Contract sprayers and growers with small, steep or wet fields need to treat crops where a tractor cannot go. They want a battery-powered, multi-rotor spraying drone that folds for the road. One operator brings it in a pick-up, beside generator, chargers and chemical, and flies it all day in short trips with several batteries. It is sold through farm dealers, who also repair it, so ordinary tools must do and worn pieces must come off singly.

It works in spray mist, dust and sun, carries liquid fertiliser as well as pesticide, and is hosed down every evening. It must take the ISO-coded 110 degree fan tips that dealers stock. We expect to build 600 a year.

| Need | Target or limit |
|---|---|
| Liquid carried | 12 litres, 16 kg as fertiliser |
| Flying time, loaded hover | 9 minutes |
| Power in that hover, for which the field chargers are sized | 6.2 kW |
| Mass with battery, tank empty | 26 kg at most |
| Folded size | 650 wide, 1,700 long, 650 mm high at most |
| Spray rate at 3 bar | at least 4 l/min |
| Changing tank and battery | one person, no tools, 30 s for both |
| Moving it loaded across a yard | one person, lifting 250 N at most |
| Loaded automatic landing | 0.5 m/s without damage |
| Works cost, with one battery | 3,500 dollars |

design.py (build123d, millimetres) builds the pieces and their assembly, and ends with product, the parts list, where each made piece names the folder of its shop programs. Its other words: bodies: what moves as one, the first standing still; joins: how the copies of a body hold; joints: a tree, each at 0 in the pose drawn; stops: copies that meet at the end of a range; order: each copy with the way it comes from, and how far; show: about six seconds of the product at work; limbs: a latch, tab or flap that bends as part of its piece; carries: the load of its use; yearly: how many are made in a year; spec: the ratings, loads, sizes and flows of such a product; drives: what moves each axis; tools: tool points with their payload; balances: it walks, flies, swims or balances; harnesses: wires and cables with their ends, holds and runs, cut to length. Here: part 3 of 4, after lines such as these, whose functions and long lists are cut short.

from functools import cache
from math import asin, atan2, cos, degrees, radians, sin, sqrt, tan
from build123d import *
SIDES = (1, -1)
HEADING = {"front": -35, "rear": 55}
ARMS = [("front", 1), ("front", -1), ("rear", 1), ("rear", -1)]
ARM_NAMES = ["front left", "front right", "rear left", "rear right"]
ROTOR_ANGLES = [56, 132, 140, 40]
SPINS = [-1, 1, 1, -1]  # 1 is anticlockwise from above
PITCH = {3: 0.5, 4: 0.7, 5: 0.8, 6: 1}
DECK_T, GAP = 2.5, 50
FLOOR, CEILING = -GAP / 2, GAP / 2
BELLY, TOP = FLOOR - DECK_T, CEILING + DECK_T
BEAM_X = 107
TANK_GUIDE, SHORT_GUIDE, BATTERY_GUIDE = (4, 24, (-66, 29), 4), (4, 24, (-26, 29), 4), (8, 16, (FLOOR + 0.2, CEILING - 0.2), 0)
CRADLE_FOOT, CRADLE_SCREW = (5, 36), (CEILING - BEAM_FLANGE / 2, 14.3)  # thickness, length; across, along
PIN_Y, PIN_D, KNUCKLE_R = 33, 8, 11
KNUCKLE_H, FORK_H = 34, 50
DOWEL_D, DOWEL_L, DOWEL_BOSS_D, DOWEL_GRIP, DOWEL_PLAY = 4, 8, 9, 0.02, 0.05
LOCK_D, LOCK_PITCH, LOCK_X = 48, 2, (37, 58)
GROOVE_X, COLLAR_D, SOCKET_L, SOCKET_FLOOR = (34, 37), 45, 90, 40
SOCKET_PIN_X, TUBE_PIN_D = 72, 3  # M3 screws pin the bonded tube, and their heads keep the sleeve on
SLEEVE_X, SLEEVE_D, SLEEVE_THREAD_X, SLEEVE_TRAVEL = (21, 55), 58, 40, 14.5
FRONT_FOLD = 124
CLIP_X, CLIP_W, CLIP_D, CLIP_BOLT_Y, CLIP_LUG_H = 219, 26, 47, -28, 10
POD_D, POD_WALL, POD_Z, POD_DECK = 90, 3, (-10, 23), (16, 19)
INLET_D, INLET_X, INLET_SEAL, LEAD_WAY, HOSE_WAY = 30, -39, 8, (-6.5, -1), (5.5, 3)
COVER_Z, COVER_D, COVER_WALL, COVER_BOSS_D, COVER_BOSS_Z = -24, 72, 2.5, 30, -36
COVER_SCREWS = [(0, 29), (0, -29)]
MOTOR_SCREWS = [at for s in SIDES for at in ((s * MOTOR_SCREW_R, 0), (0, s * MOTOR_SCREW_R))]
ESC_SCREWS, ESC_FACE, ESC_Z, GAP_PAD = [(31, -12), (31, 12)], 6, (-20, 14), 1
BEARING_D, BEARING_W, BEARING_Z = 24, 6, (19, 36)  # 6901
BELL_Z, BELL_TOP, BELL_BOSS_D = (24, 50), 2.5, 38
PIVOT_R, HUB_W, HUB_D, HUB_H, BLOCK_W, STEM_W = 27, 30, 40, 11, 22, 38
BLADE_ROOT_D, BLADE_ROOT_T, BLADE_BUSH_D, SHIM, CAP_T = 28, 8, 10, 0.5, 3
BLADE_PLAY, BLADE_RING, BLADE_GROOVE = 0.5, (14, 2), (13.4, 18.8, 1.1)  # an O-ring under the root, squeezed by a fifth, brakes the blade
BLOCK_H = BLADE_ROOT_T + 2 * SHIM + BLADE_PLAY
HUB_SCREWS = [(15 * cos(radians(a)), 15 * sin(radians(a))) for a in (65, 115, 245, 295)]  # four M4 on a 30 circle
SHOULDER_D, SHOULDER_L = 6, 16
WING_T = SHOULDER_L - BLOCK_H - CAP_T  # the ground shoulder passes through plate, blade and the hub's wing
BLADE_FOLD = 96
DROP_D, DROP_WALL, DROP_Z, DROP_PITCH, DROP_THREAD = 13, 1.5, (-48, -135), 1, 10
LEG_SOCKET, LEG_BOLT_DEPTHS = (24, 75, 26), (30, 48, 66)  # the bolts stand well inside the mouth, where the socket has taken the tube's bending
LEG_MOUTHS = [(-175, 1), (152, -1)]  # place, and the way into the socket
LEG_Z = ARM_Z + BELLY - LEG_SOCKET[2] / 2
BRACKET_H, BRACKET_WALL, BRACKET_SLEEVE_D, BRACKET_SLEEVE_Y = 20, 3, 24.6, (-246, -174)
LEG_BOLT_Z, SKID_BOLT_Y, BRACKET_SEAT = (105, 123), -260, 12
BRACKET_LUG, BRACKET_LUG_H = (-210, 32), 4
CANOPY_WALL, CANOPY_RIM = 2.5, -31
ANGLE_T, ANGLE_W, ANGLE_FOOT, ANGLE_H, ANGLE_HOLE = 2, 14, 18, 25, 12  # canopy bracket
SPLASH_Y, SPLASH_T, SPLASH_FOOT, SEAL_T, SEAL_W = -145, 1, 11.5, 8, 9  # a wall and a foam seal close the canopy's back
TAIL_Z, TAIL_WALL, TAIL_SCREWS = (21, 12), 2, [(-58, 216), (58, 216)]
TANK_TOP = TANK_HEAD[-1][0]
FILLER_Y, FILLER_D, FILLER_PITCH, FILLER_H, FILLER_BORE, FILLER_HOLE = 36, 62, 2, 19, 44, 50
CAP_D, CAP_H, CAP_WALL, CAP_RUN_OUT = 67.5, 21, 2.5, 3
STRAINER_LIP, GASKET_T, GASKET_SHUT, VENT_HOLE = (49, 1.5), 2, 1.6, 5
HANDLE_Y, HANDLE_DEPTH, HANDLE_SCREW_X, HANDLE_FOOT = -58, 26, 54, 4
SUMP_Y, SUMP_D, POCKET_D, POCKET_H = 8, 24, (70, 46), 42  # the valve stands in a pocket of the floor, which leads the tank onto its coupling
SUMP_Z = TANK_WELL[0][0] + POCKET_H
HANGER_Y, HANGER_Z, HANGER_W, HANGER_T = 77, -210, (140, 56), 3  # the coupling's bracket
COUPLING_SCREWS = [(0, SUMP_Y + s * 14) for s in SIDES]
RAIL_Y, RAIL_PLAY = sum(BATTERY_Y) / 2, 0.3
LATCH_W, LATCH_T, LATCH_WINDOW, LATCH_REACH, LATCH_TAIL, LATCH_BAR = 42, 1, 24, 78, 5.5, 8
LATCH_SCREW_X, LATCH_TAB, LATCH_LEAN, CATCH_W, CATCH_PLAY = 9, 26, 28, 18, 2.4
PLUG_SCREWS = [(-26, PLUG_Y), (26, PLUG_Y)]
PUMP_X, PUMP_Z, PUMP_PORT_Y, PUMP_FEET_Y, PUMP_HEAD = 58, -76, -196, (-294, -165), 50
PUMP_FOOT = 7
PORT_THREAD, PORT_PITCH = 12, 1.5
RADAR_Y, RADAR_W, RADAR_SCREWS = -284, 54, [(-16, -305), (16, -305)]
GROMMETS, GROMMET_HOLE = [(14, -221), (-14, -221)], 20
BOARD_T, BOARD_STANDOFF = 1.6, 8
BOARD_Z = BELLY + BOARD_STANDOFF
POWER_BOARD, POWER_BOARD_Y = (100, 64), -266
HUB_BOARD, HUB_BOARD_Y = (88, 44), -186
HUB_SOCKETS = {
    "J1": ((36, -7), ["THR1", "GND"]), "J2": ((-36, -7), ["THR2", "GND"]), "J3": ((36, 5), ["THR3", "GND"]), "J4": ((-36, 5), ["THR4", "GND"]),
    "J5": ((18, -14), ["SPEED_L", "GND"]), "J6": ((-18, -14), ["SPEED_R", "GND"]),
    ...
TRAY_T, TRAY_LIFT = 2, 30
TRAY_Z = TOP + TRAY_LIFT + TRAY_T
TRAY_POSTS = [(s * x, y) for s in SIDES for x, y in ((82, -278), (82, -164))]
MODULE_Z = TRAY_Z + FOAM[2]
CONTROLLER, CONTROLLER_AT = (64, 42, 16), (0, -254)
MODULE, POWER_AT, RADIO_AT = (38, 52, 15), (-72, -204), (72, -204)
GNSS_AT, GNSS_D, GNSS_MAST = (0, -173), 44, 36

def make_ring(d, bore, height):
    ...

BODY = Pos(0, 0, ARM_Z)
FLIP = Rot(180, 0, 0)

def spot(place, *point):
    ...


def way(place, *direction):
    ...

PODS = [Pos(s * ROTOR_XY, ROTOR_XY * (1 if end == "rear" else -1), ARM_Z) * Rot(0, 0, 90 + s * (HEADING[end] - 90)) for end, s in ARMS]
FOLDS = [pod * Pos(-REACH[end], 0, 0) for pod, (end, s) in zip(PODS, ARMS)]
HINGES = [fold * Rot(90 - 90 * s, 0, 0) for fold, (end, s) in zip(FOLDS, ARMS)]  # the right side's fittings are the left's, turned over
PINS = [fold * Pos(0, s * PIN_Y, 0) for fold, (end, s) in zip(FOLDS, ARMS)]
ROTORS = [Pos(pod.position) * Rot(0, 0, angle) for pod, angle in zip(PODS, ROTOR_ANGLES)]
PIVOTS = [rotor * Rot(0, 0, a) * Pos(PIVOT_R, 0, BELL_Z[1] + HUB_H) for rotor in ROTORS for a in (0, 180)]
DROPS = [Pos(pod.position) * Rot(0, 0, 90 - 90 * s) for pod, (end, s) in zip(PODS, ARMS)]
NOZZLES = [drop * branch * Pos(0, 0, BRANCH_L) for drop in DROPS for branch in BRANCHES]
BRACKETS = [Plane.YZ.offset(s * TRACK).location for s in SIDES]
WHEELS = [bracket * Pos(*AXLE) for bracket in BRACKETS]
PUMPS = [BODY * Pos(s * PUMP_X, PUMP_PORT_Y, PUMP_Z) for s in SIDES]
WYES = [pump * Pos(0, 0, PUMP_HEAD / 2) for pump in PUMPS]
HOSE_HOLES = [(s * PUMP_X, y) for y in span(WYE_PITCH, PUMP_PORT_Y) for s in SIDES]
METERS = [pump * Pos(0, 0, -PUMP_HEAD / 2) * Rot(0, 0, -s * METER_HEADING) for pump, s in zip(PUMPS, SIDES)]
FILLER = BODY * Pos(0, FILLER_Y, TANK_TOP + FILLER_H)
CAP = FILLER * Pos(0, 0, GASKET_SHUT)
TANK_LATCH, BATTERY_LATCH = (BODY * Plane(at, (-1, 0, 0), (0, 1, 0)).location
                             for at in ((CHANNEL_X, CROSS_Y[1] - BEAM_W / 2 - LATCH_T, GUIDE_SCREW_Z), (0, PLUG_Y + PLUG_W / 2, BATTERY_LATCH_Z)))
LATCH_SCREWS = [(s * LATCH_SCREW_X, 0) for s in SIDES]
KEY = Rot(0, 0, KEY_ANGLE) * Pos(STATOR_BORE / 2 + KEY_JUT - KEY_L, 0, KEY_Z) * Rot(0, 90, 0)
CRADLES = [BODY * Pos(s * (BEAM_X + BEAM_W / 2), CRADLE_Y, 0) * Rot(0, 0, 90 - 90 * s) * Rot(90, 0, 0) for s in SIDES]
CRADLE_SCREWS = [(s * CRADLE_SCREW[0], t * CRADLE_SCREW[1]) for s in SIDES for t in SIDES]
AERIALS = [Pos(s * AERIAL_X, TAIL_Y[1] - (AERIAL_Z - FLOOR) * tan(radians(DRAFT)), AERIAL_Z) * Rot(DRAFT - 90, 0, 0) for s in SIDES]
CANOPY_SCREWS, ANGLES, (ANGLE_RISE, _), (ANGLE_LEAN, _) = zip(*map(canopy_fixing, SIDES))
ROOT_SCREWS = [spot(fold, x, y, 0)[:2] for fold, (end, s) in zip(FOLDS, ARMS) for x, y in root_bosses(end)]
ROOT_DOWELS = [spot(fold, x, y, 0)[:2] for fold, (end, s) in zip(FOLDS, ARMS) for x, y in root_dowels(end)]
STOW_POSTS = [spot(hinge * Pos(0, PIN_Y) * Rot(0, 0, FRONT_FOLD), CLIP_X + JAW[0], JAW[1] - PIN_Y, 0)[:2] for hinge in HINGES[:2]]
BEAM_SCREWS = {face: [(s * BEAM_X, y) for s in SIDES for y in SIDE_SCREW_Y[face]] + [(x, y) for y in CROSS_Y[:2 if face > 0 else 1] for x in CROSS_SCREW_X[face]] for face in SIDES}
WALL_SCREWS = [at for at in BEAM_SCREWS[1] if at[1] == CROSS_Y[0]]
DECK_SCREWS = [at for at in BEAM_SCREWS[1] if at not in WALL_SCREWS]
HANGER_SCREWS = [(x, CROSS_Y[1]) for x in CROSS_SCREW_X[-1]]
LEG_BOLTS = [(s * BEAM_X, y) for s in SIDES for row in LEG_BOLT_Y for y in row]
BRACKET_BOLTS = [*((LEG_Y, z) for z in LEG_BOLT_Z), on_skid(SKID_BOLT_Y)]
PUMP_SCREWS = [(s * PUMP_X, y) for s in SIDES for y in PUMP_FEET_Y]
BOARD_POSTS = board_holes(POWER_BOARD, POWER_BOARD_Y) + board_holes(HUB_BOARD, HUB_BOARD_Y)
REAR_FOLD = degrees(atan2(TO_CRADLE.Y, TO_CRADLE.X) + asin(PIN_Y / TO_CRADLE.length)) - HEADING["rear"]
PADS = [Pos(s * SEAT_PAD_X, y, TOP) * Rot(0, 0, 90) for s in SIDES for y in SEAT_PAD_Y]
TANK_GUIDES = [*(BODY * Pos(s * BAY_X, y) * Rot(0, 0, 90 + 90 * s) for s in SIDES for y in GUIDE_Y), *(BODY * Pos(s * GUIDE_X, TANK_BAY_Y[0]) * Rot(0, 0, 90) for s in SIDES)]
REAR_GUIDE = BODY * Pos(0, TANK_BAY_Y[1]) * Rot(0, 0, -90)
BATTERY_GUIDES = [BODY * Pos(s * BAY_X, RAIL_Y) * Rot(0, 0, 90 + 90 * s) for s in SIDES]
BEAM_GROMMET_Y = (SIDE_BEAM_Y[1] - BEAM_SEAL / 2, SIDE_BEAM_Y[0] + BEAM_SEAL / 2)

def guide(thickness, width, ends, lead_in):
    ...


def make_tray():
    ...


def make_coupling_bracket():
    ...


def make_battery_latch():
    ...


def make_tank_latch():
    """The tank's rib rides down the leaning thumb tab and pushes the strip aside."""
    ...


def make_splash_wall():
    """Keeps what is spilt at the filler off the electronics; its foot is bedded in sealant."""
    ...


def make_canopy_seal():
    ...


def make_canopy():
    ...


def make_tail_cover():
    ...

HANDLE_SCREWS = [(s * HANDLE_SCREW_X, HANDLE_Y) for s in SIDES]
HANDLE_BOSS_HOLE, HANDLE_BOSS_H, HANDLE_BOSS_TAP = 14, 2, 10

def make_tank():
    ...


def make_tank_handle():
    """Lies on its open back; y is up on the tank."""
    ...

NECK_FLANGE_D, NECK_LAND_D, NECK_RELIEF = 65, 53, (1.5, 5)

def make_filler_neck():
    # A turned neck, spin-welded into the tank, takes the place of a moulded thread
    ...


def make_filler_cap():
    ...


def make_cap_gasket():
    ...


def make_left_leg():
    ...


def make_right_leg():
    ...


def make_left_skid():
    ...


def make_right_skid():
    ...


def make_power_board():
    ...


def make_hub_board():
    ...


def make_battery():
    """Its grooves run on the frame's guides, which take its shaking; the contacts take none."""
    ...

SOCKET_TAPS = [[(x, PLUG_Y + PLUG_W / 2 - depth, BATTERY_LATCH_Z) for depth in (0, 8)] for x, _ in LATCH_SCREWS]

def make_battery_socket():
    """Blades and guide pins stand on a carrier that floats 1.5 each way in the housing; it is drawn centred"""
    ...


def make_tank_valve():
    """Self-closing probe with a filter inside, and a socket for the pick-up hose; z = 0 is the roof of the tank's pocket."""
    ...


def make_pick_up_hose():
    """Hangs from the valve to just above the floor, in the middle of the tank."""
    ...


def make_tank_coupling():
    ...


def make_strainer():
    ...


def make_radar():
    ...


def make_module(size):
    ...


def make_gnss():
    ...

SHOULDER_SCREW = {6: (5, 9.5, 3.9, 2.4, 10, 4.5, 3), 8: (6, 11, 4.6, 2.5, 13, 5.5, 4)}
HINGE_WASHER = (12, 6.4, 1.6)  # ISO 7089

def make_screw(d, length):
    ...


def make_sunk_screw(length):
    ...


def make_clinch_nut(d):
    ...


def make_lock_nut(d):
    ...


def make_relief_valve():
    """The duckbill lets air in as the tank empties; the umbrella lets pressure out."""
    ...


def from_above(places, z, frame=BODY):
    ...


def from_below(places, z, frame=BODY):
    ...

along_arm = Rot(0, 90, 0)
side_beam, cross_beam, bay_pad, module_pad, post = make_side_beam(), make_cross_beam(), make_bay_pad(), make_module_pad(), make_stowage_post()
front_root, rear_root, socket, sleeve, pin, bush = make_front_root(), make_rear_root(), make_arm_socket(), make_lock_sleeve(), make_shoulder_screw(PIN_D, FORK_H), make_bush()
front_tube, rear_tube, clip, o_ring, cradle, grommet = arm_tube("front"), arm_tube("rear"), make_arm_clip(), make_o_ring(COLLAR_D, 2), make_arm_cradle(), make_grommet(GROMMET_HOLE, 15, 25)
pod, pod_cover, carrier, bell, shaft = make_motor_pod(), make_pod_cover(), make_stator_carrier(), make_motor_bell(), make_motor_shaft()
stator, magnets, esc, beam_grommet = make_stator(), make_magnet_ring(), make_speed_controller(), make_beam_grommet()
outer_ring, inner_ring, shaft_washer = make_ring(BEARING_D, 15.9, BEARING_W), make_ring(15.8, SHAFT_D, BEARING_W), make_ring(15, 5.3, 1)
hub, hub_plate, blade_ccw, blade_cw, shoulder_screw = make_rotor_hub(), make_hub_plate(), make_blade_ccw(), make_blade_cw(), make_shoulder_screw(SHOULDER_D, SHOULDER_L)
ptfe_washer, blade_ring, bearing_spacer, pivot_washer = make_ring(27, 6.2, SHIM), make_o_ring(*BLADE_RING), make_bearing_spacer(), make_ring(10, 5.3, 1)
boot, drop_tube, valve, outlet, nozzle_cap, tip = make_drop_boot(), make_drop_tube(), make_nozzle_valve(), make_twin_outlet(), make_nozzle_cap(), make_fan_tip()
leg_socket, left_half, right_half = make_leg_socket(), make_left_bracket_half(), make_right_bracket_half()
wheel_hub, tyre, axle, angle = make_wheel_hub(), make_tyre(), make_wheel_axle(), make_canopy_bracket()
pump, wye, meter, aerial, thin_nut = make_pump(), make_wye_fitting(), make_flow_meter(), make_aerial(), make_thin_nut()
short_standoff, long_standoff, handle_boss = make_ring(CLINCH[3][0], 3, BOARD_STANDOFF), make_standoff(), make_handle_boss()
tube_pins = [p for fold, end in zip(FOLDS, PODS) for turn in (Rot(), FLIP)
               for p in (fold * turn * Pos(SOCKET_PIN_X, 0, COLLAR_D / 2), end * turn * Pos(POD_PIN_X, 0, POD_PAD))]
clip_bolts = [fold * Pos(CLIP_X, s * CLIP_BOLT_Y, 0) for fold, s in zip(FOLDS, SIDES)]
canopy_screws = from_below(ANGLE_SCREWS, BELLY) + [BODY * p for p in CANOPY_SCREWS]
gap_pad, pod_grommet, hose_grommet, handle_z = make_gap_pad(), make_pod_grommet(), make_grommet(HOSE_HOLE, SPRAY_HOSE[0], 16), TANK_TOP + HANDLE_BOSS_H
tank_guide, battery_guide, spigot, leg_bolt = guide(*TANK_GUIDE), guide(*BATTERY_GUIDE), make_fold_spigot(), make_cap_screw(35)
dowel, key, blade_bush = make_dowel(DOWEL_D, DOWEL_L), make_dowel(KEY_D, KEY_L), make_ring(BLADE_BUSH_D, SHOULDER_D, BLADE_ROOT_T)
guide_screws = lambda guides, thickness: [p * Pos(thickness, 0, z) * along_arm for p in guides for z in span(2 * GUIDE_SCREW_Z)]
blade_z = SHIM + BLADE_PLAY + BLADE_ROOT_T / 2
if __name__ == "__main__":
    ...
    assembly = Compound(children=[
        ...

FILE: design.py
        *[p * make_screw(5, 8) for p in from_below(BEAM_SCREWS[-1], BELLY) + from_above(DECK_SCREWS, TOP)],  # Beam screw
        *[p * post for p in from_above(STOW_POSTS, 0)],  # Stowage post
        *[p * make_screw(5, 12) for p in from_below(ROOT_SCREWS + STOW_POSTS, BELLY) + from_above(ROOT_SCREWS + STOW_POSTS, TOP)],  # Root screw
        *[BODY * p * bay_pad for p in PADS],  # Bay pad
        *[p * tank_guide for p in TANK_GUIDES],  # Tank guide
        REAR_GUIDE * guide(*SHORT_GUIDE),  # Rear guide-1
        *[p * make_sunk_screw(10) for p in guide_screws([*TANK_GUIDES, REAR_GUIDE], TANK_GUIDE[0])],  # Guide screw
        *[p * battery_guide for p in BATTERY_GUIDES],  # Battery guide
        *[p * make_sunk_screw(14) for p in guide_screws(BATTERY_GUIDES, BATTERY_GUIDE[0])],  # Battery guide screw
        *[p * cradle for p in CRADLES],  # Arm cradle
        *[p * Pos(CRADLE_FOOT[0] - 0.12, *at) * Rot(0, 90, 0) * make_screw(3, 10) for p in CRADLES for at in CRADLE_SCREWS],  # Cradle screw
        *[p * grommet for p in from_above(GROMMETS, FLOOR)],  # Grommet
        *[p * hose_grommet for p in from_above(HOSE_HOLES, FLOOR)],  # Hose grommet
        BODY * make_splash_wall(),  # Splash wall-1
        *[p * make_screw(5, 10) for p in from_above(WALL_SCREWS, TOP + SPLASH_T)],  # Wall screw
        BODY * Plane.XZ.offset(-SPLASH_Y).location * make_canopy_seal(),  # Canopy seal-1
        BODY * make_canopy(),  # Canopy-1
        *[BODY * p * angle for p in ANGLES],  # Canopy bracket
        *[p * make_screw(4, 8) for p in canopy_screws],  # Canopy screw
        *[p * FLIP * Pos(0, 0, t + ANGLE_T) * make_clinch_nut(4) for p, t in zip(canopy_screws, 2 * [DECK_T] + 2 * [CANOPY_WALL])],  # Canopy nut
        BODY * make_tail_cover(),  # Tail cover-1
        *[p * make_screw(3, 6) for p in from_above(TAIL_SCREWS, FLOOR + TAIL_WALL)],  # Tail screw
        *[p * make_clinch_nut(3) for p in from_below(TAIL_SCREWS, BELLY)],  # Tail nut
        *[BODY * p * aerial for p in AERIALS],  # Aerial
        *[BODY * p * Pos(0, 0, -TAIL_WALL) * FLIP * thin_nut for p in AERIALS],  # Aerial nut
        *[p * front_root for p in HINGES[:2]],  # Front root
        *[p * rear_root for p in HINGES[2:]],  # Rear root
        *[BODY * Pos(*at, z) * dowel for at in ROOT_DOWELS for z in (TOP - DOWEL_L, BELLY)],  # Root dowel
        *[p * socket for p in HINGES],  # Arm socket
        *[p * along_arm * spigot for p in FOLDS],  # Fold spigot
        *[p * along_arm * sleeve for p in FOLDS],  # Lock sleeve
        *[p * Pos(sum(GROOVE_X) / 2, 0, 0) * along_arm * o_ring for p in FOLDS],  # Sleeve O-ring
        *[p * turn * Pos(0, 0, KNUCKLE_H / 2) * bush for p in PINS for turn in (Rot(), FLIP)],  # Hinge bush
        *[p * Pos(0, 0, -FORK_H / 2) * pin for p in PINS],  # Hinge pin
        *[p * FLIP * Pos(0, 0, FORK_H / 2) * make_ring(*HINGE_WASHER) for p in PINS],  # Hinge washer
        *[p * FLIP * Pos(0, 0, FORK_H / 2 + HINGE_WASHER[2]) * make_lock_nut(6) for p in PINS],  # Hinge nut
        *[p * front_tube for p in FOLDS[:2]],  # Front arm tube
        *[p * rear_tube for p in FOLDS[2:]],  # Rear arm tube
        *[p * make_screw(TUBE_PIN_D, 5) for p in tube_pins],  # Tube pin
        *[p * Pos(CLIP_X, 0, 0) * clip for p in HINGES[:2]],  # Arm clip
        *[p * Pos(0, 0, CLIP_LUG_H / 2) * make_screw(4, 16) for p in clip_bolts],  # Clip bolt
        *[p * FLIP * Pos(0, 0, CLIP_LUG_H / 2) * make_lock_nut(4) for p in clip_bolts],  # Clip nut
        *[p * pod for p in PODS],  # Motor pod
        *[p * Plane.YZ.offset(INLET_X - INLET_SEAL / 2).location * pod_grommet for p in PODS],  # Pod grommet
        *[p * pod_cover for p in PODS],  # Pod cover
        *[q * make_screw(4, 10) for p in PODS for q in from_below(COVER_SCREWS, COVER_Z, p)],  # Cover screw
        *[p * esc for p in PODS],  # Speed controller
        *[p * gap_pad for p in PODS],  # Gap pad
        *[q * make_screw(3, 8) for p in PODS for q in from_above(ESC_SCREWS, POD_DECK[1], p)],  # Controller screw
        *[p * carrier for p in PODS],  # Stator carrier
        *[q * make_screw(4, 10) for p in PODS for q in from_below(MOTOR_SCREWS, POD_DECK[0], p)],  # Motor screw
        *[p * stator for p in PODS],  # Stator
        *[p * KEY * key for p in PODS],  # Stator key
        *[p * Pos(0, 0, z) * outer_ring for p in PODS for z in BEARING_Z],  # Bearing outer ring
        *[p * Pos(0, 0, z) * inner_ring for p in PODS for z in BEARING_Z],  # Bearing inner ring
        *[p * Pos(0, 0, BEARING_Z[0] + BEARING_W) * bearing_spacer for p in ROTORS],  # Bearing spacer
        *[p * magnets for p in ROTORS],  # Magnet ring
        *[p * bell for p in ROTORS],  # Motor bell
        *[p * shaft for p in ROTORS],  # Motor shaft
        *[p * Pos(0, 0, BEARING_Z[0] - 1) * shaft_washer for p in ROTORS],  # Shaft washer
        *[p * Pos(0, 0, BEARING_Z[0] - 1) * FLIP * make_screw(5, 12) for p in ROTORS],  # Shaft screw
        *[p * Pos(0, 0, BELL_Z[1]) * hub for p in ROTORS],  # Rotor hub
        *[p * Pos(0, 0, BELL_Z[1] + HUB_H + BLOCK_H) * hub_plate for p in ROTORS],  # Hub plate
        *[q * make_screw(4, 30) for p in ROTORS for q in from_above(HUB_SCREWS, BELL_Z[1] + HUB_H + BLOCK_H + CAP_T, p)],  # Hub screw
        *[p * Pos(0, 0, blade_z) * blade_ccw for k, p in enumerate(PIVOTS) if SPINS[k // 2] > 0],  # Blade CCW
        *[p * Pos(0, 0, blade_z) * blade_cw for k, p in enumerate(PIVOTS) if SPINS[k // 2] < 0],  # Blade CW
        *[p * Pos(0, 0, z) * ptfe_washer for p in PIVOTS for z in (0, BLOCK_H - SHIM)],  # Blade washer
        *[p * Pos(0, 0, SHIM + (BLADE_PLAY + BLADE_GROOVE[2]) / 2) * blade_ring for p in PIVOTS],  # Blade O-ring
        *[p * Pos(0, 0, SHIM + BLADE_PLAY) * blade_bush for p in PIVOTS],  # Blade bush
        *[p * Pos(0, 0, -WING_T) * shoulder_screw for p in PIVOTS],  # Blade bolt
        *[p * FLIP * Pos(0, 0, WING_T) * pivot_washer for p in PIVOTS],  # Pivot washer
        *[p * FLIP * Pos(0, 0, WING_T + 1) * make_lock_nut(5) for p in PIVOTS],  # Pivot nut
        *[p * boot for p in DROPS],  # Drop boot
        *[p * drop_tube for p in DROPS],  # Drop tube
        *[p * valve for p in DROPS],  # Nozzle valve
        *[p * outlet for p in DROPS],  # Twin outlet
        *[p * nozzle_cap for p in NOZZLES],  # Nozzle cap
        *[p * tip for p in NOZZLES],  # Fan tip
        Location() * make_left_leg(),  # Left leg-1
        Location() * make_right_leg(),  # Right leg-1
        Location() * make_left_skid(),  # Left skid-1
        Location() * make_right_skid(),  # Right skid-1
        *[Pos(s * BEAM_X, y, LEG_Z) * Rot(0, 0, 90 - 90 * way_in) * leg_socket for s in SIDES for y, way_in in LEG_MOUTHS],  # Leg socket
        *[p * leg_bolt for p in from_below(LEG_BOLTS, BELLY - LEG_SOCKET[2])],  # Leg bolt
        *[p * left_half for p in BRACKETS],  # Left bracket half
        *[p * right_half for p in BRACKETS],  # Right bracket half
        *[q * make_screw(4, 30) for p in BRACKETS for q in from_above(BRACKET_BOLTS, BRACKET_SEAT, p)],  # Bracket bolt
        *[q * make_lock_nut(4) for p in BRACKETS for q in from_below(BRACKET_BOLTS, -BRACKET_SEAT, p)],  # Bracket nut
        *[p * Pos(*BRACKET_LUG, BRACKET_LUG_H) * make_screw(4, 14) for p in BRACKETS],  # Lug bolt
        *[p * Pos(*BRACKET_LUG, -BRACKET_LUG_H) * FLIP * make_lock_nut(4) for p in BRACKETS],  # Lug nut
        *[p * axle for p in WHEELS],  # Wheel axle
        *[p * turn * Pos(0, 0, BRACKET_H) * make_screw(4, 10) for p in WHEELS for turn in (Rot(), FLIP)],  # Axle screw
        *[p * wheel_hub for p in WHEELS],  # Wheel hub
        *[p * tyre for p in WHEELS],  # Tyre
        BODY * make_tank(),  # Tank-1
        BODY * Pos(0, HANDLE_Y + HANDLE_DEPTH / 2, handle_z) * Rot(90, 0, 0) * make_tank_handle(),  # Tank handle-1
        *[p * handle_boss for p in from_above(HANDLE_SCREWS, TANK_TOP)],  # Handle boss
        *[p * make_screw(5, 12) for p in from_above(HANDLE_SCREWS, handle_z + HANDLE_FOOT + 0.05)],  # Handle screw
        FILLER * Pos(0, 0, -FILLER_H) * make_filler_neck(),  # Filler neck-1
        FILLER * Pos(0, 0, -STRAINER_LIP[1]) * make_strainer(),  # Strainer-1
        CAP * make_filler_cap(),  # Filler cap-1
        CAP * Pos(0, 0, -GASKET_T) * make_cap_gasket(),  # Cap gasket-1
        CAP * make_relief_valve(),  # Relief valve-1
        BODY * Pos(0, SUMP_Y, SUMP_Z) * make_tank_valve(),  # Tank valve-1
        BODY * Pos(0, SUMP_Y, SUMP_Z) * make_pick_up_hose(),  # Pick-up hose-1
        TANK_LATCH * make_tank_latch(),  # Tank latch-1
        BODY * make_tank_coupling(),  # Tank coupling-1
        BODY * make_coupling_bracket(),  # Coupling bracket-1
        *[p * make_screw(4, 10) for p in from_below(COUPLING_SCREWS, HANGER_Z - HANGER_T)],  # Coupling screw
        *[p * make_screw(5, 12) for p in from_below(HANGER_SCREWS, BELLY - HANGER_T)],  # Hanger screw
        *[p * pump for p in PUMPS],  # Pump
        *[p * make_screw(4, 12) for p in from_below(PUMP_SCREWS, BELLY - PUMP_FOOT)],  # Pump screw
        *[p * make_clinch_nut(4) for p in from_above(PUMP_SCREWS, FLOOR)],  # Pump nut
        *[p * wye for p in WYES],  # Y fitting
        *[p * meter for p in METERS],  # Flow meter
        BODY * make_battery(),  # Battery-1
        BODY * make_battery_socket(),  # Battery socket-1
        *[p * make_screw(4, 10) for p in from_below(PLUG_SCREWS, BELLY)],  # Socket screw
        BATTERY_LATCH * make_battery_latch(),  # Battery latch-1
        *[p * make_screw(3, 6) for p in from_below(LATCH_SCREWS, 0, TANK_LATCH) + from_above(LATCH_SCREWS, LATCH_T, BATTERY_LATCH)],  # Latch screw
        BODY * make_radar(),  # Height radar-1
        *[p * make_screw(4, 10) for p in from_above(RADAR_SCREWS, FLOOR)],  # Radar screw
        *[p * short_standoff for p in from_above(BOARD_POSTS, BELLY)],  # Board standoff
        BODY * Pos(0, POWER_BOARD_Y, BOARD_Z) * make_power_board(),  # Power board-1
        BODY * Pos(0, HUB_BOARD_Y, BOARD_Z) * make_hub_board(),  # Hub board-1
        *[p * make_screw(3, 6) for p in from_above(BOARD_POSTS, BOARD_Z + BOARD_T)],  # Board screw
        *[p * long_standoff for p in from_above(TRAY_POSTS, TOP)],  # Tray standoff
        *[p * make_screw(3, 8) for p in from_below(TRAY_POSTS, CEILING)],  # Standoff screw
        BODY * Pos(0, 0, TRAY_Z - TRAY_T) * make_tray(),  # Tray-1
        *[p * make_screw(3, 6) for p in from_above(TRAY_POSTS, TRAY_Z) + from_below([GNSS_AT], TRAY_Z - TRAY_T)],  # Tray screw
        *[p * module_pad for p in from_above([CONTROLLER_AT, POWER_AT, RADIO_AT], TRAY_Z)],  # Module pad
        BODY * Pos(*CONTROLLER_AT, MODULE_Z) * make_module(CONTROLLER),  # Flight controller-1
        BODY * Pos(*POWER_AT, MODULE_Z) * make_module(MODULE),  # Power module-1
        BODY * Pos(*RADIO_AT, MODULE_Z) * make_module(MODULE),  # Radio-1
        BODY * Pos(*GNSS_AT, TRAY_Z) * make_gnss(),  # Satellite receiver-1
    ])


# ================================================================ product
UP, DOWN, LEFT, RIGHT, AFT, FORE = (0, 0, 1), (0, 0, -1), (1, 0, 0), (-1, 0, 0), (0, 1, 0), (0, -1, 0)
BLACK_METAL, BLACK_PAINT, DARK_PLASTIC, BLUE = "#3a3c3b anodised aluminium", "#3a3c3b paint", "#3a3c3b plastic", "#149ce6 plastic"
# The castings are A356-T6, heat treated by the foundry before they are machined; their grade is given without the temper
ALUMINIUM, CAST, NYLON, STAINLESS = "aluminium 6061-T6", "aluminium A356", "PA6-GF30", "stainless steel 303"
MOTOR = "frameless brushless outrunner motor 8020, 110 KV, 36 slots 42 magnets, 52 V, 55 A, 90 A peak"
NOZZLE = "twin spray nozzle with swivel nut, hose barb, anti-drip valve, FKM seals, quarter-turn caps and 110-015 fan tips"


def thread(male, d, start, end, pitch=None):
    return {"male": male, "d": d, "pitch": pitch or PITCH[d], "from": start, "to": end}


def tapped(d, places, z0, z1):
    return [thread(False, d, (x, y, z0), (x, y, z1)) for x, y in places]


def bought(name, material, finish, grams, threads=()):
    return {"bought": name, "material": material, "finish": finish, "grams": grams, **({"threads": threads} if threads else {})}


def bought_shoulder_screw(d, length, grams):
    m, thread_l, _, neck_l, *_ = SHOULDER_SCREW[d]
    return bought(f"shoulder screw {d} x {length}, M{m}, ISO 7379, 12.9, zinc flake", "alloy steel 12.9", "zinc steel", grams, [thread(True, m, (0, 0, -neck_l), (0, 0, -thread_l))])


def copies(name, count, group=0):
    """The names of one group of count copies."""
    return [f"{name}-{group * count + k + 1}" for k in range(count)]


def put(names, direction=None, travel=40):
    return {"put": [names] if isinstance(names, str) else names, **({"from": direction, "travel": travel} if direction else {})}


MADE = {
    "Lower deck": (ALUMINIUM, BLACK_METAL), "Upper deck": (ALUMINIUM, BLACK_METAL), "Tray": (ALUMINIUM, BLACK_METAL),
    "Side beam": ("aluminium 6063-T6", BLACK_METAL), "Cross beam": ("aluminium 6063-T6", BLACK_METAL), "Stowage post": (ALUMINIUM, BLACK_METAL),
    "Beam grommet": ("rubber EPDM", "black rubber"), "Bay pad": ("rubber EPDM", "black rubber"), "Module pad": ("foam", "black foam"), "Canopy seal": ("foam", "black foam"),
    **dict.fromkeys(("Tank guide", "Rear guide", "Battery guide"), ("acetal (POM)", "black plastic")),
    **dict.fromkeys(("Tank latch", "Battery latch"), ("stainless spring steel 301", "stainless steel")),
    "Canopy": ("PC-ABS", BLUE), "Tail cover": ("PC-ABS", DARK_PLASTIC),
    "Canopy bracket": ("aluminium 5052-H32", BLACK_METAL), "Coupling bracket": ("aluminium 5052-H32", BLACK_METAL), "Splash wall": ("aluminium 5052-H32", BLACK_METAL),
    "Front root": (CAST, BLACK_PAINT), "Rear root": (CAST, BLACK_PAINT), "Arm socket": (CAST, BLACK_PAINT), "Lock sleeve": (ALUMINIUM, BLACK_METAL),
    "Arm clip": ("TPU", DARK_PLASTIC),  # a hard grade, Shore 55 D, 100 MPa
    "Arm cradle": ("TPU", DARK_PLASTIC),  # a hard grade, Shore 64 D, 200 MPa
    "Fold spigot": (ALUMINIUM, BLACK_METAL), "Bearing spacer": (ALUMINIUM, "aluminium"), "Cap gasket": ("rubber FKM", "black rubber"),
    "Motor pod": (CAST, BLACK_PAINT), "Pod cover": (NYLON, DARK_PLASTIC), "Stator carrier": (ALUMINIUM, "aluminium"), "Motor bell": (ALUMINIUM, BLACK_METAL),
    "Motor shaft": (STAINLESS, "stainless steel"), "Rotor hub": (ALUMINIUM, BLACK_METAL), "Hub plate": (ALUMINIUM, BLACK_METAL),
    "Blade CCW": (NYLON, DARK_PLASTIC), "Blade CW": (NYLON, DARK_PLASTIC),
    "Pod grommet": ("rubber EPDM", "black rubber"), "Drop boot": ("rubber EPDM", "#666866 rubber"), "Drop tube": ("aluminium 6063-T6", "#666866 anodised aluminium"),
    **{f"{side} {tube}": (ALUMINIUM, "#4c4e4d anodised aluminium") for side in ("Left", "Right") for tube in ("leg", "skid")},
    "Leg socket": ("aluminium 6063-T6", BLACK_METAL), "Left bracket half": (NYLON, DARK_PLASTIC), "Right bracket half": (NYLON, DARK_PLASTIC),
    "Wheel axle": (STAINLESS, "stainless steel"), "Wheel hub": ("PA6", DARK_PLASTIC), "Tyre": ("rubber NR", "#444544 rubber"),
    "Tank": ("HDPE", "#b4b8bb plastic"), "Filler neck": ("HDPE", "#b4b8bb plastic"), "Tank handle": (NYLON, "#5c5e5f plastic"), "Filler cap": ("PP", "#565b5a plastic"),
    "Power board": ("FR4", "green plastic"), "Hub board": ("FR4", "green plastic"),
}
# Every screw without a lock nut is set with medium threadlocker, and the liquid's threads with sealant; neither is listed as a join
SCREWS = {"Beam screw": "M5x8", "Root screw": "M5x12", "Canopy screw": "M4x8", "Cradle screw": "M3x10", "Standoff screw": "M3x8", "Clip bolt": "M4x16", "Cover screw": "M4x10",
          "Controller screw": "M3x8", "Motor screw": "M4x10", "Shaft screw": "M5x12", "Hub screw": "M4x30", "Tube pin": "M3x5", "Bracket bolt": "M4x30",
          "Lug bolt": "M4x14", "Axle screw": "M4x10", "Handle screw": "M5x12", "Coupling screw": "M4x10", "Hanger screw": "M5x12", "Pump screw": "M4x12",
          "Socket screw": "M4x10", "Radar screw": "M4x10", "Board screw": "M3x6", "Tray screw": "M3x6", "Tail screw": "M3x6", "Wall screw": "M5x10", "Latch screw": "M3x6"}
OTHER_SCREWS = {"Leg bolt": "ISO4762 M5x35", "Guide screw": "ISO10642 M3x10", "Battery guide screw": "ISO10642 M3x14"}
DROP_THREAD_ENDS = [(0, 0, DROP_Z[1] + up) for up in (0, DROP_THREAD)]
NUTS = {"Hinge nut": "M6", "Pivot nut": "M5", "Clip nut": "M4", "Bracket nut": "M4", "Lug nut": "M4"}

pieces = {
    **{name: {"folder": name.lower().replace(" ", "_"), "material": material, "finish": finish} for name, (material, finish) in MADE.items()},
    **{name: {"bought": f"ISO7380 {size}", "material": "stainless steel", "finish": "blackened stainless steel"} for name, size in SCREWS.items()},
    **{name: {"bought": size, "material": "stainless steel", "finish": "blackened stainless steel"} for name, size in OTHER_SCREWS.items()},
    **{name: {"bought": f"ISO10511 {size}", "material": "stainless steel", "finish": "blackened stainless steel"} for name, size in NUTS.items()},
    "Blade bolt": bought_shoulder_screw(SHOULDER_D, SHOULDER_L, 7.3),
    "Hinge pin": bought_shoulder_screw(PIN_D, FORK_H, 27),
    "Root dowel": {"bought": "ISO2338 4x8", "material": "stainless steel"},
    "Stator key": {"bought": "ISO2338 3x8", "material": "stainless steel"},
    "Tray standoff": bought("hexagon standoff M3 x 30, female-female, 5.5 across flats, brass", "brass", "brass", 5.9, tapped(3, [(0, 0)], 0, 8) + tapped(3, [(0, 0)], TRAY_LIFT, TRAY_LIFT - 8)),
    "Board standoff": {"bought": "STANDOFF M3x8", "material": "stainless steel"},
    "Canopy nut": {"bought": "CLINCH M4", "material": "stainless steel"},
    "Pump nut": {"bought": "CLINCH M4", "material": "stainless steel"},
    "Tail nut": {"bought": "CLINCH M3", "material": "stainless steel"},
    "Hinge washer": {"bought": "ISO7089 M6", "material": "stainless steel"},
    "Pivot washer": {"bought": "ISO7089 M5", "material": "stainless steel"},
    "Aerial nut": {"bought": "ISO4035 M6x0.75", "material": "stainless steel"},
    "Blade O-ring": {"bought": "ORING 14x2"},
    "Sleeve O-ring": {"bought": "ORING 45x2"},
    "Bearing outer ring": {"bought": "BEARING 6901"},
    "Bearing inner ring": {"bought": "BEARING 6901"},
    "Blade washer": bought("carbon-filled PTFE washer 6.2 x 27 x 0.5", "PTFE", "black plastic", 0.6),
    "Shaft washer": bought("large washer ISO7093 M5, 15 x 1, stainless", "stainless steel", "stainless steel", 1.2),
    "Blade bush": bought("plain bronze bush 6 x 10 x 8", "bronze", "bronze", 3.5),
    "Hinge bush": bought("flanged composite bush 8 x 10 x 9.5, flange 15", "mild steel strip with sintered bronze and PTFE lining", "tin-plated steel", 2.8),
    "Handle boss": bought("blind spin-weld boss 26 with M5 insert", "HDPE", "#b4b8bb plastic", 5, tapped(5, [(0, 0)], HANDLE_BOSS_H, HANDLE_BOSS_H - HANDLE_BOSS_TAP)),
    "Relief valve": bought("duckbill and umbrella vent and relief valve, 0.05 bar", "rubber FKM", "black rubber", 0.5),
    "Grommet": bought("rubber grommet for a 20 mm hole, 20 x 15, 3 mm panel", "rubber EPDM", "black rubber", 2.2),
    "Hose grommet": {**bought("rubber grommet for a 12 mm hole, 12 x 8, 3 mm panel", "rubber EPDM", "black rubber", 1), "flexible": True},
    "Pick-up hose": bought("soft FKM hose 12 x 8, cut to length", "rubber FKM", "black rubber", 18),
    "Front arm tube": bought("carbon fibre tube 40 x 37, cut and drilled, short", "carbon fibre", "#3f4140 plastic", 115),
    "Rear arm tube": bought("carbon fibre tube 40 x 37, cut and drilled, long", "carbon fibre", "#3f4140 plastic", 180),
    "Stator": bought(MOTOR, "electrical steel and copper", "copper", 510),
    "Magnet ring": bought(MOTOR, "steel and NdFeB", "steel", 118),
    "Speed controller": bought("potted FOC speed controller for a 90 mm pod, 14S, 60 A, 120 A peak", "aluminium", BLACK_METAL, 130, tapped(3, ESC_SCREWS, POD_DECK[0], POD_DECK[0] - 7)),
    "Gap pad": bought("self-adhesive thermal gap pad 110 x 24 x 1, 3 W/m K", "silicone", "grey rubber", 7),
    "Nozzle valve": bought(NOZZLE, "acetal (POM)", DARK_PLASTIC, 34, [thread(False, DROP_D, *DROP_THREAD_ENDS, DROP_PITCH)]),
    "Twin outlet": bought(NOZZLE, "acetal (POM)", "#555756 plastic", 18),
    "Nozzle cap": bought(NOZZLE, "acetal (POM)", "#2f86dc plastic", 8),
    "Fan tip": bought(NOZZLE, "acetal (POM)", "#9cc8e6 plastic", 1),
    "Strainer": bought("filler strainer basket 44, 50 mesh", "PP", "white plastic", 12),
    "Tank valve": bought("self-closing tank valve with outlet filter, spin-weld flange", "HDPE", "black plastic", 25),
    "Tank coupling": bought("tank coupling seat with FKM seal, two 12 mm push-in outlets and empty-tank sensor 5 V", "PP", "black plastic", 70, tapped(4, COUPLING_SCREWS, HANGER_Z, HANGER_Z + 10)),

    "Pump": bought("brushless diaphragm pump 52 V 60 W, 2.5 l/min at 3 bar, with bypass valve at 4 bar, driver and rubber mounts", "PP", DARK_PLASTIC, 380,
                   [thread(False, PORT_THREAD, (0, 0, s * PUMP_HEAD / 2), (0, 0, s * (PUMP_HEAD / 2 - 10)), PORT_PITCH) for s in SIDES]),
    "Y fitting": bought("swivel push-in Y fitting M12 x 1.5 for 8 mm hose", "acetal (POM)", "black plastic", 14, [thread(True, PORT_THREAD, (0, 0, 0), (0, 0, -8), PORT_PITCH)]),
    "Flow meter": bought("turbine flow meter 0.3 to 6 l/min, 5 V, 12 mm push-in inlet", "acetal (POM)", "#8a8d8e plastic", 40, [thread(True, PORT_THREAD, (0, 0, 0), (0, 0, 8), PORT_PITCH)]),
    "Battery": bought("plug-in lithium polymer battery 14S 51.8 V 22 Ah 20 C, with BMS protection, fuse and thermistor", "PC-ABS", DARK_PLASTIC, 6100),
    "Battery socket": bought("anti-spark battery socket with floating blades, 80 V, 200 A, 400 A peak, with data contacts", "PA6-GF30 V0", "black plastic", 150,
                             tapped(4, PLUG_SCREWS, FLOOR, FLOOR + 10) + [thread(False, 3, *ends) for ends in SOCKET_TAPS]),
    "Height radar": bought("24 GHz height radar, CAN, 5 V 1.5 W, IP67", "PC", DARK_PLASTIC, 110, tapped(4, RADAR_SCREWS, BELLY, BELLY - 10)),
    "Flight controller": bought("flight controller with inertial sensors and barometer, two supply inputs, 5 V 2.5 W", "aluminium", "dark grey paint", 85),
    "Power module": bought("power module, two independent 100 V to 5 V 3 A converters", "aluminium", "black paint", 55),
    "Radio": bought("2.4 GHz control and telemetry radio, 5 V 1.5 W", "aluminium", "black paint", 40),
    "Satellite receiver": bought("GNSS receiver with compass on a mast, CAN, 5 V 0.5 W", "ABS", "white plastic", 45, tapped(3, [(0, 0)], 0, 7)),
    "Aerial": bought("2.4 GHz bulkhead stub aerial with SMA socket", "TPE", DARK_PLASTIC, 9, [thread(True, 6, (0, 0, 0), (0, 0, -8), 0.75)]),
}
pieces["Arm socket"]["threads"] = [thread(True, LOCK_D, (LOCK_X[0], 0, 0), (LOCK_X[1], 0, 0), LOCK_PITCH)]
pieces["Lock sleeve"]["threads"] = [thread(False, LOCK_D, (0, 0, SLEEVE_THREAD_X), (0, 0, SLEEVE_X[1]), LOCK_PITCH)]
pieces["Drop tube"]["threads"] = [thread(True, DROP_D, *DROP_THREAD_ENDS, DROP_PITCH)]
pieces["Filler neck"]["threads"] = [thread(True, FILLER_D, (0, 0, NECK_RELIEF[1]), (0, 0, FILLER_H - 2), FILLER_PITCH)]
pieces["Filler cap"]["threads"] = [thread(False, FILLER_D, (0, 0, CAP_WALL - CAP_H), (0, 0, -CAP_RUN_OUT), FILLER_PITCH)]

ROOTS = copies("Front root", 2) + copies("Rear root", 2)
TUBES = copies("Front arm tube", 2) + copies("Rear arm tube", 2)
BLADES = copies("Blade CW", 2) + copies("Blade CCW", 4) + copies("Blade CW", 2, 1)
UNLOCKED = 360 * SLEEVE_TRAVEL / LOCK_PITCH
FOLD = {"front": FRONT_FOLD, "rear": REAR_FOLD}
LATCH_ROOT, LATCH_OPEN = 10, {"tank": 8, "battery": 6}
# The turn that lays a rotor's blades along its arm, for folding.
PARKED = [spin * (90 + s * (HEADING[end] - 90) - angle) % 180 for (end, s), angle, spin in zip(ARMS, ROTOR_ANGLES, SPINS)]

bodies = {
    "frame": ["Lower deck-1"],
    "tank": ["Tank-1", "Filler neck-1", "Tank handle-1", "Tank valve-1", "Pick-up hose-1", "Strainer-1", *copies("Handle boss", 2), *copies("Handle screw", 2)],
    "filler cap": ["Filler cap-1", "Cap gasket-1", "Relief valve-1"],
    "battery": ["Battery-1"],
}
# Tank and battery are lifted by hand, and drop back on their seats, where the latches keep them.
joints = [
    {"name": "tank", "type": "slide", "on": "frame", "moves": "tank", "at": spot(BODY, 0, SUMP_Y, 0), "axis": UP, "range": [0, 340], "comes_out": True,
     "holds_by": "hand", "after": {"tank latch": LATCH_OPEN["tank"]}},
    {"name": "filler cap", "type": "screw", "on": "tank", "moves": "filler cap", "at": spot(FILLER, 0, 0, 0), "axis": UP, "pitch": FILLER_PITCH, "range": [0, 3060], "comes_out": True},
    {"name": "battery", "type": "slide", "on": "frame", "moves": "battery", "at": spot(BODY, 0, RAIL_Y, 0), "axis": UP, "range": [0, 240], "comes_out": True,
     "holds_by": "hand", "after": {"battery latch": LATCH_OPEN["battery"]}},
]
limbs = [{"name": f"{load} latch", "of": f"{load.title()} latch-1", "box": [(-LATCH_W, LATCH_ROOT, -1), (LATCH_W, 2 * LATCH_REACH, LATCH_TAB)], "at": spot(place, 0, LATCH_ROOT, LATCH_T / 2),
          "axis": RIGHT, "range": [0, LATCH_OPEN[load]]} for load, place in (("tank", TANK_LATCH), ("battery", BATTERY_LATCH))]
stops = [{"joint": "tank", "at": 0, "between": ["Tank-1", "Bay pad-1"]}, {"joint": "battery", "at": 0, "between": ["Battery-1", "Upper deck-1"]}]
joins = [
    *([pad, "Upper deck-1", "glue"] for pad in copies("Bay pad", len(PADS))), ["Canopy seal-1", "Splash wall-1", "glue"],
    *([insert, "Lower deck-1", "press"] for insert in copies("Board standoff", 8) + copies("Tail nut", 2) + copies("Pump nut", 4)),
    *([nut, bracket, "press"] for nut, bracket in zip(copies("Canopy nut", 4), 2 * copies("Canopy bracket", 2))),
    *([grommet, beam, "press"] for grommet, beam in zip(copies("Beam grommet", 4), 2 * copies("Side beam", 2))),
    *([grommet, "Lower deck-1", "snap"] for grommet in copies("Grommet", 2) + copies("Hose grommet", 4)),
    *([pad, on, "glue"] for pad, module in zip(copies("Module pad", 3), ("Flight controller-1", "Power module-1", "Radio-1")) for on in ("Tray-1", module)),
    *([fitting, "Tank-1", "weld"] for fitting in ("Tank valve-1", "Filler neck-1", *copies("Handle boss", 2))),  # spin welds
    ["Cap gasket-1", "Filler cap-1", "press"], ["Relief valve-1", "Filler cap-1", "snap"], ["Pick-up hose-1", "Tank valve-1", "press"],
]
drives = []

LOW_BEAM_SCREWS, ROOT_SCREW_COUNT = len(BEAM_SCREWS[-1]), len(ROOT_SCREWS + STOW_POSTS)
order = [
    put("Lower deck-1"), put(copies("Board standoff", 8) + copies("Tail nut", 2), DOWN), put(copies("Pump nut", 4), UP),
    put(copies("Side beam", 2), UP), put(copies("Cross beam", 2), UP, 60), put(copies("Beam screw", LOW_BEAM_SCREWS), DOWN),
    *({"group": f"{name} root", "steps": [put(ROOTS[k]), put(copies("Root dowel", 4, k)[::2], UP), put(copies("Root dowel", 4, k)[1::2], DOWN)]} for k, name in enumerate(ARM_NAMES)),
    *(put(f"@{name} root", UP, 60) for name in ARM_NAMES), put(copies("Stowage post", 2), UP, 60), put(copies("Root screw", ROOT_SCREW_COUNT), DOWN),
    *({"group": f"bracket {k + 1}", "steps": [put(f"Canopy bracket-{k + 1}"), put(f"Canopy nut-{k + 1}", UP, 5), put(f"Canopy nut-{k + 3}", way(screw, *DOWN), 5)]}
      for k, screw in enumerate(CANOPY_SCREWS)),
    put("@bracket 1", UP, 60), put("@bracket 2", UP, 60), put(copies("Canopy screw", 2), DOWN), put(copies("Grommet", 2) + copies("Hose grommet", 4), UP),
    put("Height radar-1", DOWN), put(copies("Radar screw", 2), UP),
    *({"group": f"pump {n}", "steps": [put(f"Pump-{n}"), put(f"Y fitting-{n}", UP), put(f"Flow meter-{n}", DOWN)]} for n in (1, 2)),
    put("@pump 1", DOWN), put("@pump 2", DOWN), put(copies("Pump screw", 4), DOWN),
    put(["Power board-1", "Hub board-1"], UP, 60), put(copies("Board screw", 8), UP),
    put("Battery socket-1", UP), put(copies("Socket screw", 2), DOWN), put("Battery latch-1", AFT), put(copies("Latch screw", 2, 1), AFT),
    put(copies("Beam grommet", 2), AFT, 5), put(copies("Beam grommet", 2, 1), FORE, 5),
    {"group": "upper deck", "steps": [put("Upper deck-1"), put(copies("Tray standoff", 4), UP), put(copies("Standoff screw", 4), DOWN)]},
    put("@upper deck", UP), put(copies("Beam screw", LOW_BEAM_SCREWS + len(DECK_SCREWS))[LOW_BEAM_SCREWS:] + copies("Root screw", ROOT_SCREW_COUNT, 1), UP),
    put(copies("Bay pad", 4), UP), put("Tank latch-1", FORE), put(copies("Latch screw", 2), FORE),
    *(put(names, way(place, *LEFT), 20) for k, place in enumerate(TANK_GUIDES) for names in (f"Tank guide-{k + 1}", copies("Guide screw", 2, k))),
    put("Rear guide-1", FORE, 20), put(copies("Guide screw", 2, len(TANK_GUIDES)), FORE, 20),
    *(put(names, way(place, *LEFT), 20) for k, place in enumerate(BATTERY_GUIDES) for names in (f"Battery guide-{k + 1}", copies("Battery guide screw", 2, k))),
    put("Arm cradle-1", LEFT), put(copies("Cradle screw", 4), LEFT), put("Arm cradle-2", RIGHT), put(copies("Cradle screw", 4, 1), RIGHT),
    put("Coupling bracket-1", DOWN), put(copies("Hanger screw", len(HANGER_SCREWS)), DOWN), put("Tank coupling-1", UP), put(copies("Coupling screw", 2), DOWN),
]

for k, side in enumerate(("Left", "Right")):
    n, wheel = k + 1, f"{side.lower()} wheel"
    bodies[wheel] = [f"Wheel hub-{n}", f"Tyre-{n}"]
    joints.append({"name": wheel, "type": "hinge", "on": "frame", "moves": wheel, "at": spot(WHEELS[k], 0, 0, 0), "axis": LEFT})
    joins.append([f"Tyre-{n}", f"Wheel hub-{n}", "glue"])
    order += [
        {"group": wheel, "steps": [put(f"Wheel hub-{n}"), put(f"Tyre-{n}", LEFT)]},
        {"group": f"{side} gear", "steps": [
            put(f"Right bracket half-{n}"), put([f"{side} leg-1", f"{side} skid-1", f"Wheel axle-{n}"], LEFT), put(f"Axle screw-{2 * n}", RIGHT), put(f"@{wheel}", LEFT),
            put(f"Left bracket half-{n}", LEFT), put([*copies("Bracket bolt", 3, k), f"Lug bolt-{n}", f"Axle screw-{2 * n - 1}"], LEFT),
            put([*copies("Bracket nut", 3, k), f"Lug nut-{n}"], RIGHT), put(f"Leg socket-{2 * n - 1}", AFT, 90), put(f"Leg socket-{2 * n}", FORE, 90)]},
        put(f"@{side} gear", DOWN, 100), put(copies("Leg bolt", len(LEG_BOLTS) // 2, k), DOWN),
    ]

for k, ((end, s), name) in enumerate(zip(ARMS, ARM_NAMES)):
    one = lambda piece: f"{piece}-{k + 1}"
    outward = way(FOLDS[k], 1, 0, 0)
    inner, outer, bushes = copies("Bearing inner ring", 2, k), copies("Bearing outer ring", 2, k), copies("Hinge bush", 2, k)
    pins, washers, blades = copies("Tube pin", 4, k), copies("Blade washer", 4, k), BLADES[2 * k:2 * k + 2]
    nozzle = [one("Nozzle valve"), one("Twin outlet"), *copies("Nozzle cap", 2, k), *copies("Fan tip", 2, k)]
    clip_parts = [one("Arm clip"), one("Clip bolt"), one("Clip nut")] if end == "front" else []
    bodies[f"{name} arm"] = [
        TUBES[k], *map(one, ("Arm socket", "Fold spigot", "Sleeve O-ring", "Motor pod", "Pod grommet", "Pod cover", "Speed controller", "Gap pad")),
        *map(one, ("Stator carrier", "Stator key", "Stator", "Drop boot", "Drop tube")), *bushes, *outer, *nozzle, *clip_parts, *pins, *copies("Cover screw", 2, k),
        *copies("Controller screw", 2, k), *copies("Motor screw", 4, k)]
    bodies[f"{name} sleeve"] = [one("Lock sleeve")]
    bodies[f"{name} rotor"] = [
        *map(one, ("Motor bell", "Magnet ring", "Motor shaft", "Bearing spacer", "Shaft washer", "Shaft screw", "Rotor hub", "Hub plate")),
        *inner, *washers, *copies("Hub screw", 4, k), *copies("Blade bolt", 2, k), *copies("Pivot washer", 2, k), *copies("Pivot nut", 2, k)]
    first = {f"{name} lock": UNLOCKED, f"{name} rotor": PARKED[k]}
    if end == "front":  # the rear arm of the same side folds out of the way first
        first |= {f"{ARM_NAMES[k + 2]} lock": UNLOCKED, f"{ARM_NAMES[k + 2]} rotor": PARKED[k + 2], f"{ARM_NAMES[k + 2]} fold": REAR_FOLD}
    joints += [
        {"name": f"{name} fold", "type": "hinge", "on": "frame", "moves": f"{name} arm", "at": spot(PINS[k], 0, 0, 0), "axis": (0, 0, s), "range": [0, FOLD[end]],
         "after": first, "holds_by": [one("Lock sleeve"), ROOTS[k]]},
        {"name": f"{name} lock", "type": "screw", "on": f"{name} arm", "moves": f"{name} sleeve", "at": spot(FOLDS[k], LOCK_X[0], 0, 0), "axis": outward,
         "pitch": LOCK_PITCH, "range": [0, UNLOCKED]},
        {"name": f"{name} rotor", "type": "hinge", "on": f"{name} arm", "moves": f"{name} rotor", "at": spot(PODS[k], 0, 0, BEARING_Z[1]), "axis": (0, 0, SPINS[k])},
    ]
    for j, (copy, ring, liner) in enumerate(zip(blades, copies("Blade O-ring", 2, k), copies("Blade bush", 2, k))):
        bodies[f"{name} blade {j + 1}"] = [copy, ring, liner]
        joins.append([liner, copy, "press"])
        order.append({"group": f"{name} blade {j + 1}", "steps": [put(copy), put(liner, UP)]})
        joints.append({"name": f"{name} blade {j + 1}", "type": "hinge", "on": f"{name} rotor", "moves": f"{name} blade {j + 1}", "at": spot(PIVOTS[2 * k + j], 0, 0, BLOCK_H / 2),
                       "axis": (0, 0, SPINS[k]), "range": [-BLADE_FOLD, BLADE_FOLD], "holds_by": [ring, washers[2 * j]]})
    stops += [{"joint": f"{name} fold", "at": 0, "between": [one("Fold spigot"), ROOTS[k]]},
              {"joint": f"{name} fold", "at": FOLD[end], "between": [one("Arm clip"), one("Stowage post")] if end == "front" else [TUBES[k], f"Arm cradle-{k - 1}"]}]
    drives.append({"joint": f"{name} rotor", "by": [one("Stator"), one("Magnet ring")], "rated": 4.75, "peak": 7.8, "speed": 27600})  # 0.087 N m/A; 4600 rpm
    joins += [
        [TUBES[k], one("Arm socket"), "glue"], [TUBES[k], one("Motor pod"), "glue"], [one("Stator"), one("Stator carrier"), "glue"],
        [one("Magnet ring"), one("Motor bell"), "glue"], [one("Motor shaft"), one("Motor bell"), "press"],
        [one("Pod grommet"), one("Motor pod"), "press"], [one("Fold spigot"), one("Arm socket"), "press"], [one("Stator key"), one("Stator carrier"), "press"],
        [one("Gap pad"), one("Speed controller"), "glue"],
        *([pin, ROOTS[k], "press"] for pin in copies("Root dowel", 4, k)),
        [one("Drop boot"), one("Pod cover"), "snap"], [one("Drop tube"), one("Drop boot"), "glue"],
        *([bush, one("Arm socket"), "press"] for bush in bushes),  # sold oversize and drawn as fitted
        *([ring, one("Stator carrier"), "press"] for ring in outer),  # a light fit with retaining compound, each against a shoulder
        *([part, TUBES[k], "clamp"] for part in clip_parts[:1]),
    ]
    order += [
        {"group": f"{name} bell", "steps": [put(one("Motor bell")), put(one("Magnet ring"), DOWN), put(one("Motor shaft"), UP)]},
        {"group": f"{name} motor", "steps": [
            put(one("Stator carrier")), put(one("Stator key"), way(PODS[k] * KEY, *UP)), put([outer[0], inner[0]], DOWN), put(one("Bearing spacer"), UP), put([outer[1], inner[1]], UP),
            put(one("Stator"), UP), put(f"@{name} bell", UP), put(one("Shaft washer"), DOWN), put(one("Shaft screw"), DOWN)]},
        {"group": f"{name} controller", "steps": [put(one("Speed controller")), put(one("Gap pad"), outward)]},
        {"group": f"{name} arm", "steps": [
            put(one("Arm socket")), put(one("Fold spigot"), way(FOLDS[k], -1, 0, 0)), put(bushes[0], UP), put(bushes[1], DOWN),
            put(one("Sleeve O-ring"), outward, 70), put(one("Lock sleeve"), outward, 80),
            put(TUBES[k], outward, 60), *(put(part, *how) for part, how in zip(clip_parts, ((outward, 260), (UP,), (DOWN,)))),
            put(one("Motor pod"), outward, 60), put(pins[:2], UP), put(pins[2:], DOWN),
            put(f"@{name} controller", DOWN), put(copies("Controller screw", 2, k), UP), put(f"@{name} motor", UP), put(copies("Motor screw", 4, k), DOWN, 50)]},
        put(f"@{name} arm", outward, 60), put(one("Hinge pin"), UP, 60), put(one("Hinge washer"), DOWN), put(one("Hinge nut"), DOWN),
    ]

for k, name in enumerate(ARM_NAMES):
    nozzle = [f"Nozzle valve-{k + 1}", f"Twin outlet-{k + 1}", *copies("Nozzle cap", 2, k), *copies("Fan tip", 2, k)]
    # Cover and tube slide up the hose; its end is then drawn out below, pushed on the barb, and fed back as the valve goes on.
    order += [{"put": [f"Pod grommet-{k + 1}"], "path": [way(FOLDS[k], 24, 0, 0), (0, 0, -50)]},
              {"group": f"{name} drop", "steps": [put(f"Pod cover-{k + 1}"), put(f"Drop boot-{k + 1}", UP, 80), put(f"Drop tube-{k + 1}", DOWN, 50)]},
              put(f"@{name} drop", DOWN), put(copies("Cover screw", 2, k), DOWN), put(nozzle, DOWN)]

order += [
    {"group": "tray", "steps": [put("Tray-1"), put([*copies("Module pad", 3), "Satellite receiver-1"], UP), put("Tray screw-5", DOWN),
                                put(["Flight controller-1", "Power module-1", "Radio-1"], UP)]},
    put("Splash wall-1", UP, 130), put(copies("Wall screw", 4), UP, 20),
    put("@tray", UP, 130), put(copies("Tray screw", 4), UP), put("Canopy seal-1", UP, 130),
    {"group": "tail", "steps": [put("Tail cover-1"), put(copies("Aerial", 2), way(AERIALS[0], *UP)), put(copies("Aerial nut", 2), way(AERIALS[0], *DOWN), 10)]},
    put("@tail", UP, 70), put(copies("Tail screw", 2), UP, 60),
    put("Canopy-1", UP, 180), *(put(f"Canopy screw-{k + 3}", way(screw, *UP)) for k, screw in enumerate(CANOPY_SCREWS)),
    {"group": "cap", "steps": [put("Filler cap-1"), put("Relief valve-1", UP), put("Cap gasket-1", DOWN)]},
    {"group": "tank", "steps": [put("Tank-1"), put("Tank valve-1", DOWN), {"put": ["Pick-up hose-1"], "in_place": "threaded"},  # through the valve's hole, ahead of it
                                put(["Filler neck-1", *copies("Handle boss", 2)], UP), put("Tank handle-1", UP), put(copies("Handle screw", 2), UP), put("Strainer-1", UP, 60), put("@cap", UP)]},
    put("@tank", UP, 380), put("Battery-1", UP, 260),
]
for k, name in enumerate(ARM_NAMES):
    washers = copies("Blade washer", 4, k)
    order += [{"group": f"{name} rotor head", "steps": [
        put(f"Rotor hub-{k + 1}"), put(washers[::2], UP), put(copies("Blade O-ring", 2, k), UP), put(f"@{name} blade 1", UP), put(f"@{name} blade 2", UP), put(washers[1::2], UP),
        put(f"Hub plate-{k + 1}", UP), put(copies("Blade bolt", 2, k), UP), put(copies("Pivot washer", 2, k), DOWN), put(copies("Pivot nut", 2, k), DOWN)]},
        put(f"@{name} rotor head", UP), put(copies("Hub screw", 4, k), UP)]

# ================================================================ wiring and hoses
# 51.8 V, 120 A in a hover at 39 kg (134 A on a low pack, 320 A for seconds): battery (fuse and BMS inside) > socket > two pairs of 8 AWG in the side beams > M5 lugs on the power board.
#   Each motor, 30 A in a hover, 43 A at rated torque, 80 A for seconds: XT90 > 10 AWG in the arm > speed controller > three phase leads (43, 55 and 90 A).
#   Throttle: screened pair from the hub board. Silicone seals the phase leads in the pod's deck.
#   Each pump, 1.2 A: 5 A fuse > XT30 > its own driver; speed signal from the hub board.   Power module, 0.2 A: 2 A fuse > XT30.
# 5 V, 3 A: one converter > hub board > flight controller > radio and satellite receiver; through a 0.75 A fuse to radar, flow meters and tank sensor.
#   The other converter feeds the flight controller's second input directly.
# There are no brakes, encoders or stop button: the motors stop by radio or when the throttle signal fails, and pulling the battery cuts everything.
def aboard(*point):
    return spot(BODY, *point)


def port(copy, by, at, out, row=UP, **more):
    return {"on": copy, "by": by, "at": at, "out": out, "row": row, **more}


def hub_plug(ref):
    return {"board": "Hub board-1", "ref": ref, "keyed": "printed sleeve"}


def power_plug(ref):
    return {"board": "Power board-1", "ref": ref, "keyed": "printed sleeve"}


def shade(net):
    return "black" if net == "GND" else "red" if "5V" in net else "green" if net == "CAN_L" else "white"


def signal_wires(start, end, nets):
    return [[net, f"{start}.{n + 1}", f"{end}.{n + 1}", f"AWG26 PTFE {shade(net)}", 0.6 if shade(net) in ("red", "black") else 0.02] for n, net in enumerate(nets) if net]


def signal_cable(start, end, nets, d, first_pin=1):
    return {"kind": f"{len(nets)}x0.14 twisted screened cable", "d": d, "from": start, "to": end,
            "cores": [[net, str(n + 1), str(n + first_pin), shade(net), 0.02] for n, net in enumerate(nets)]}


def power_wires(net, plug, end, size, amps):
    return [[net, f"{plug}.2", f"{end}.2", f"{size} silicone red", amps], ["GND", f"{plug}.1", f"{end}.1", f"{size} silicone black", amps]]


def beam_holds(k, z):
    return {mouth: {"by": f"Beam grommet-{k + 1 + 2 * j}", "at": aboard(SIDES[k] * BEAM_X, BEAM_GROMMET_Y[j], z), "along": FORE, "after": f"Beam grommet-{k + 1 + 2 * j}"}
            for j, mouth in enumerate(("back", "front"))}


def hose(name, after, size, start, end, via, **holds):
    return {"name": name, "after": after, "ends": {"a": start, "b": end}, "holds": holds, "runs": [["a", *via, "b"]],
            "cables": [{"kind": f"white PU hose {size[0]}x{size[1]}", "d": size[0], "from": "a", "to": "b"}]}


NETS = {ref: nets for ref, (at, nets) in HUB_SOCKETS.items()}
IN_BEAM = ["back", BEAM_GROMMET_Y[0] - BEAM_GROMMET_Y[1] + 0.1, "front"]  # drawn straight between the grommets
TANK_SENSOR = BODY * Pos(0, SUMP_Y, HANGER_Z + 16) * Rot(0, 0, 235)
# A front fold draws leads and hose out of the arm; with the arm spread, their slack lies in long turns against the tube's wall
FRONT_LEADS_L, FRONT_HOSE_L = 636, 628  # free lengths from the root's tie to the pod's grommet
REAR_LEADS_L, REAR_HOSE_L = 750, 752
# Places on the root's tabs: toward the pin, up. In front, leads and hose lie side by side under the upper tab
LEAD_TIE, HOSE_TIE = {"front": (-4.5, 8), "rear": (0, 8)}, {"front": (5, 10.5), "rear": (0, -11.3)}
harnesses = []
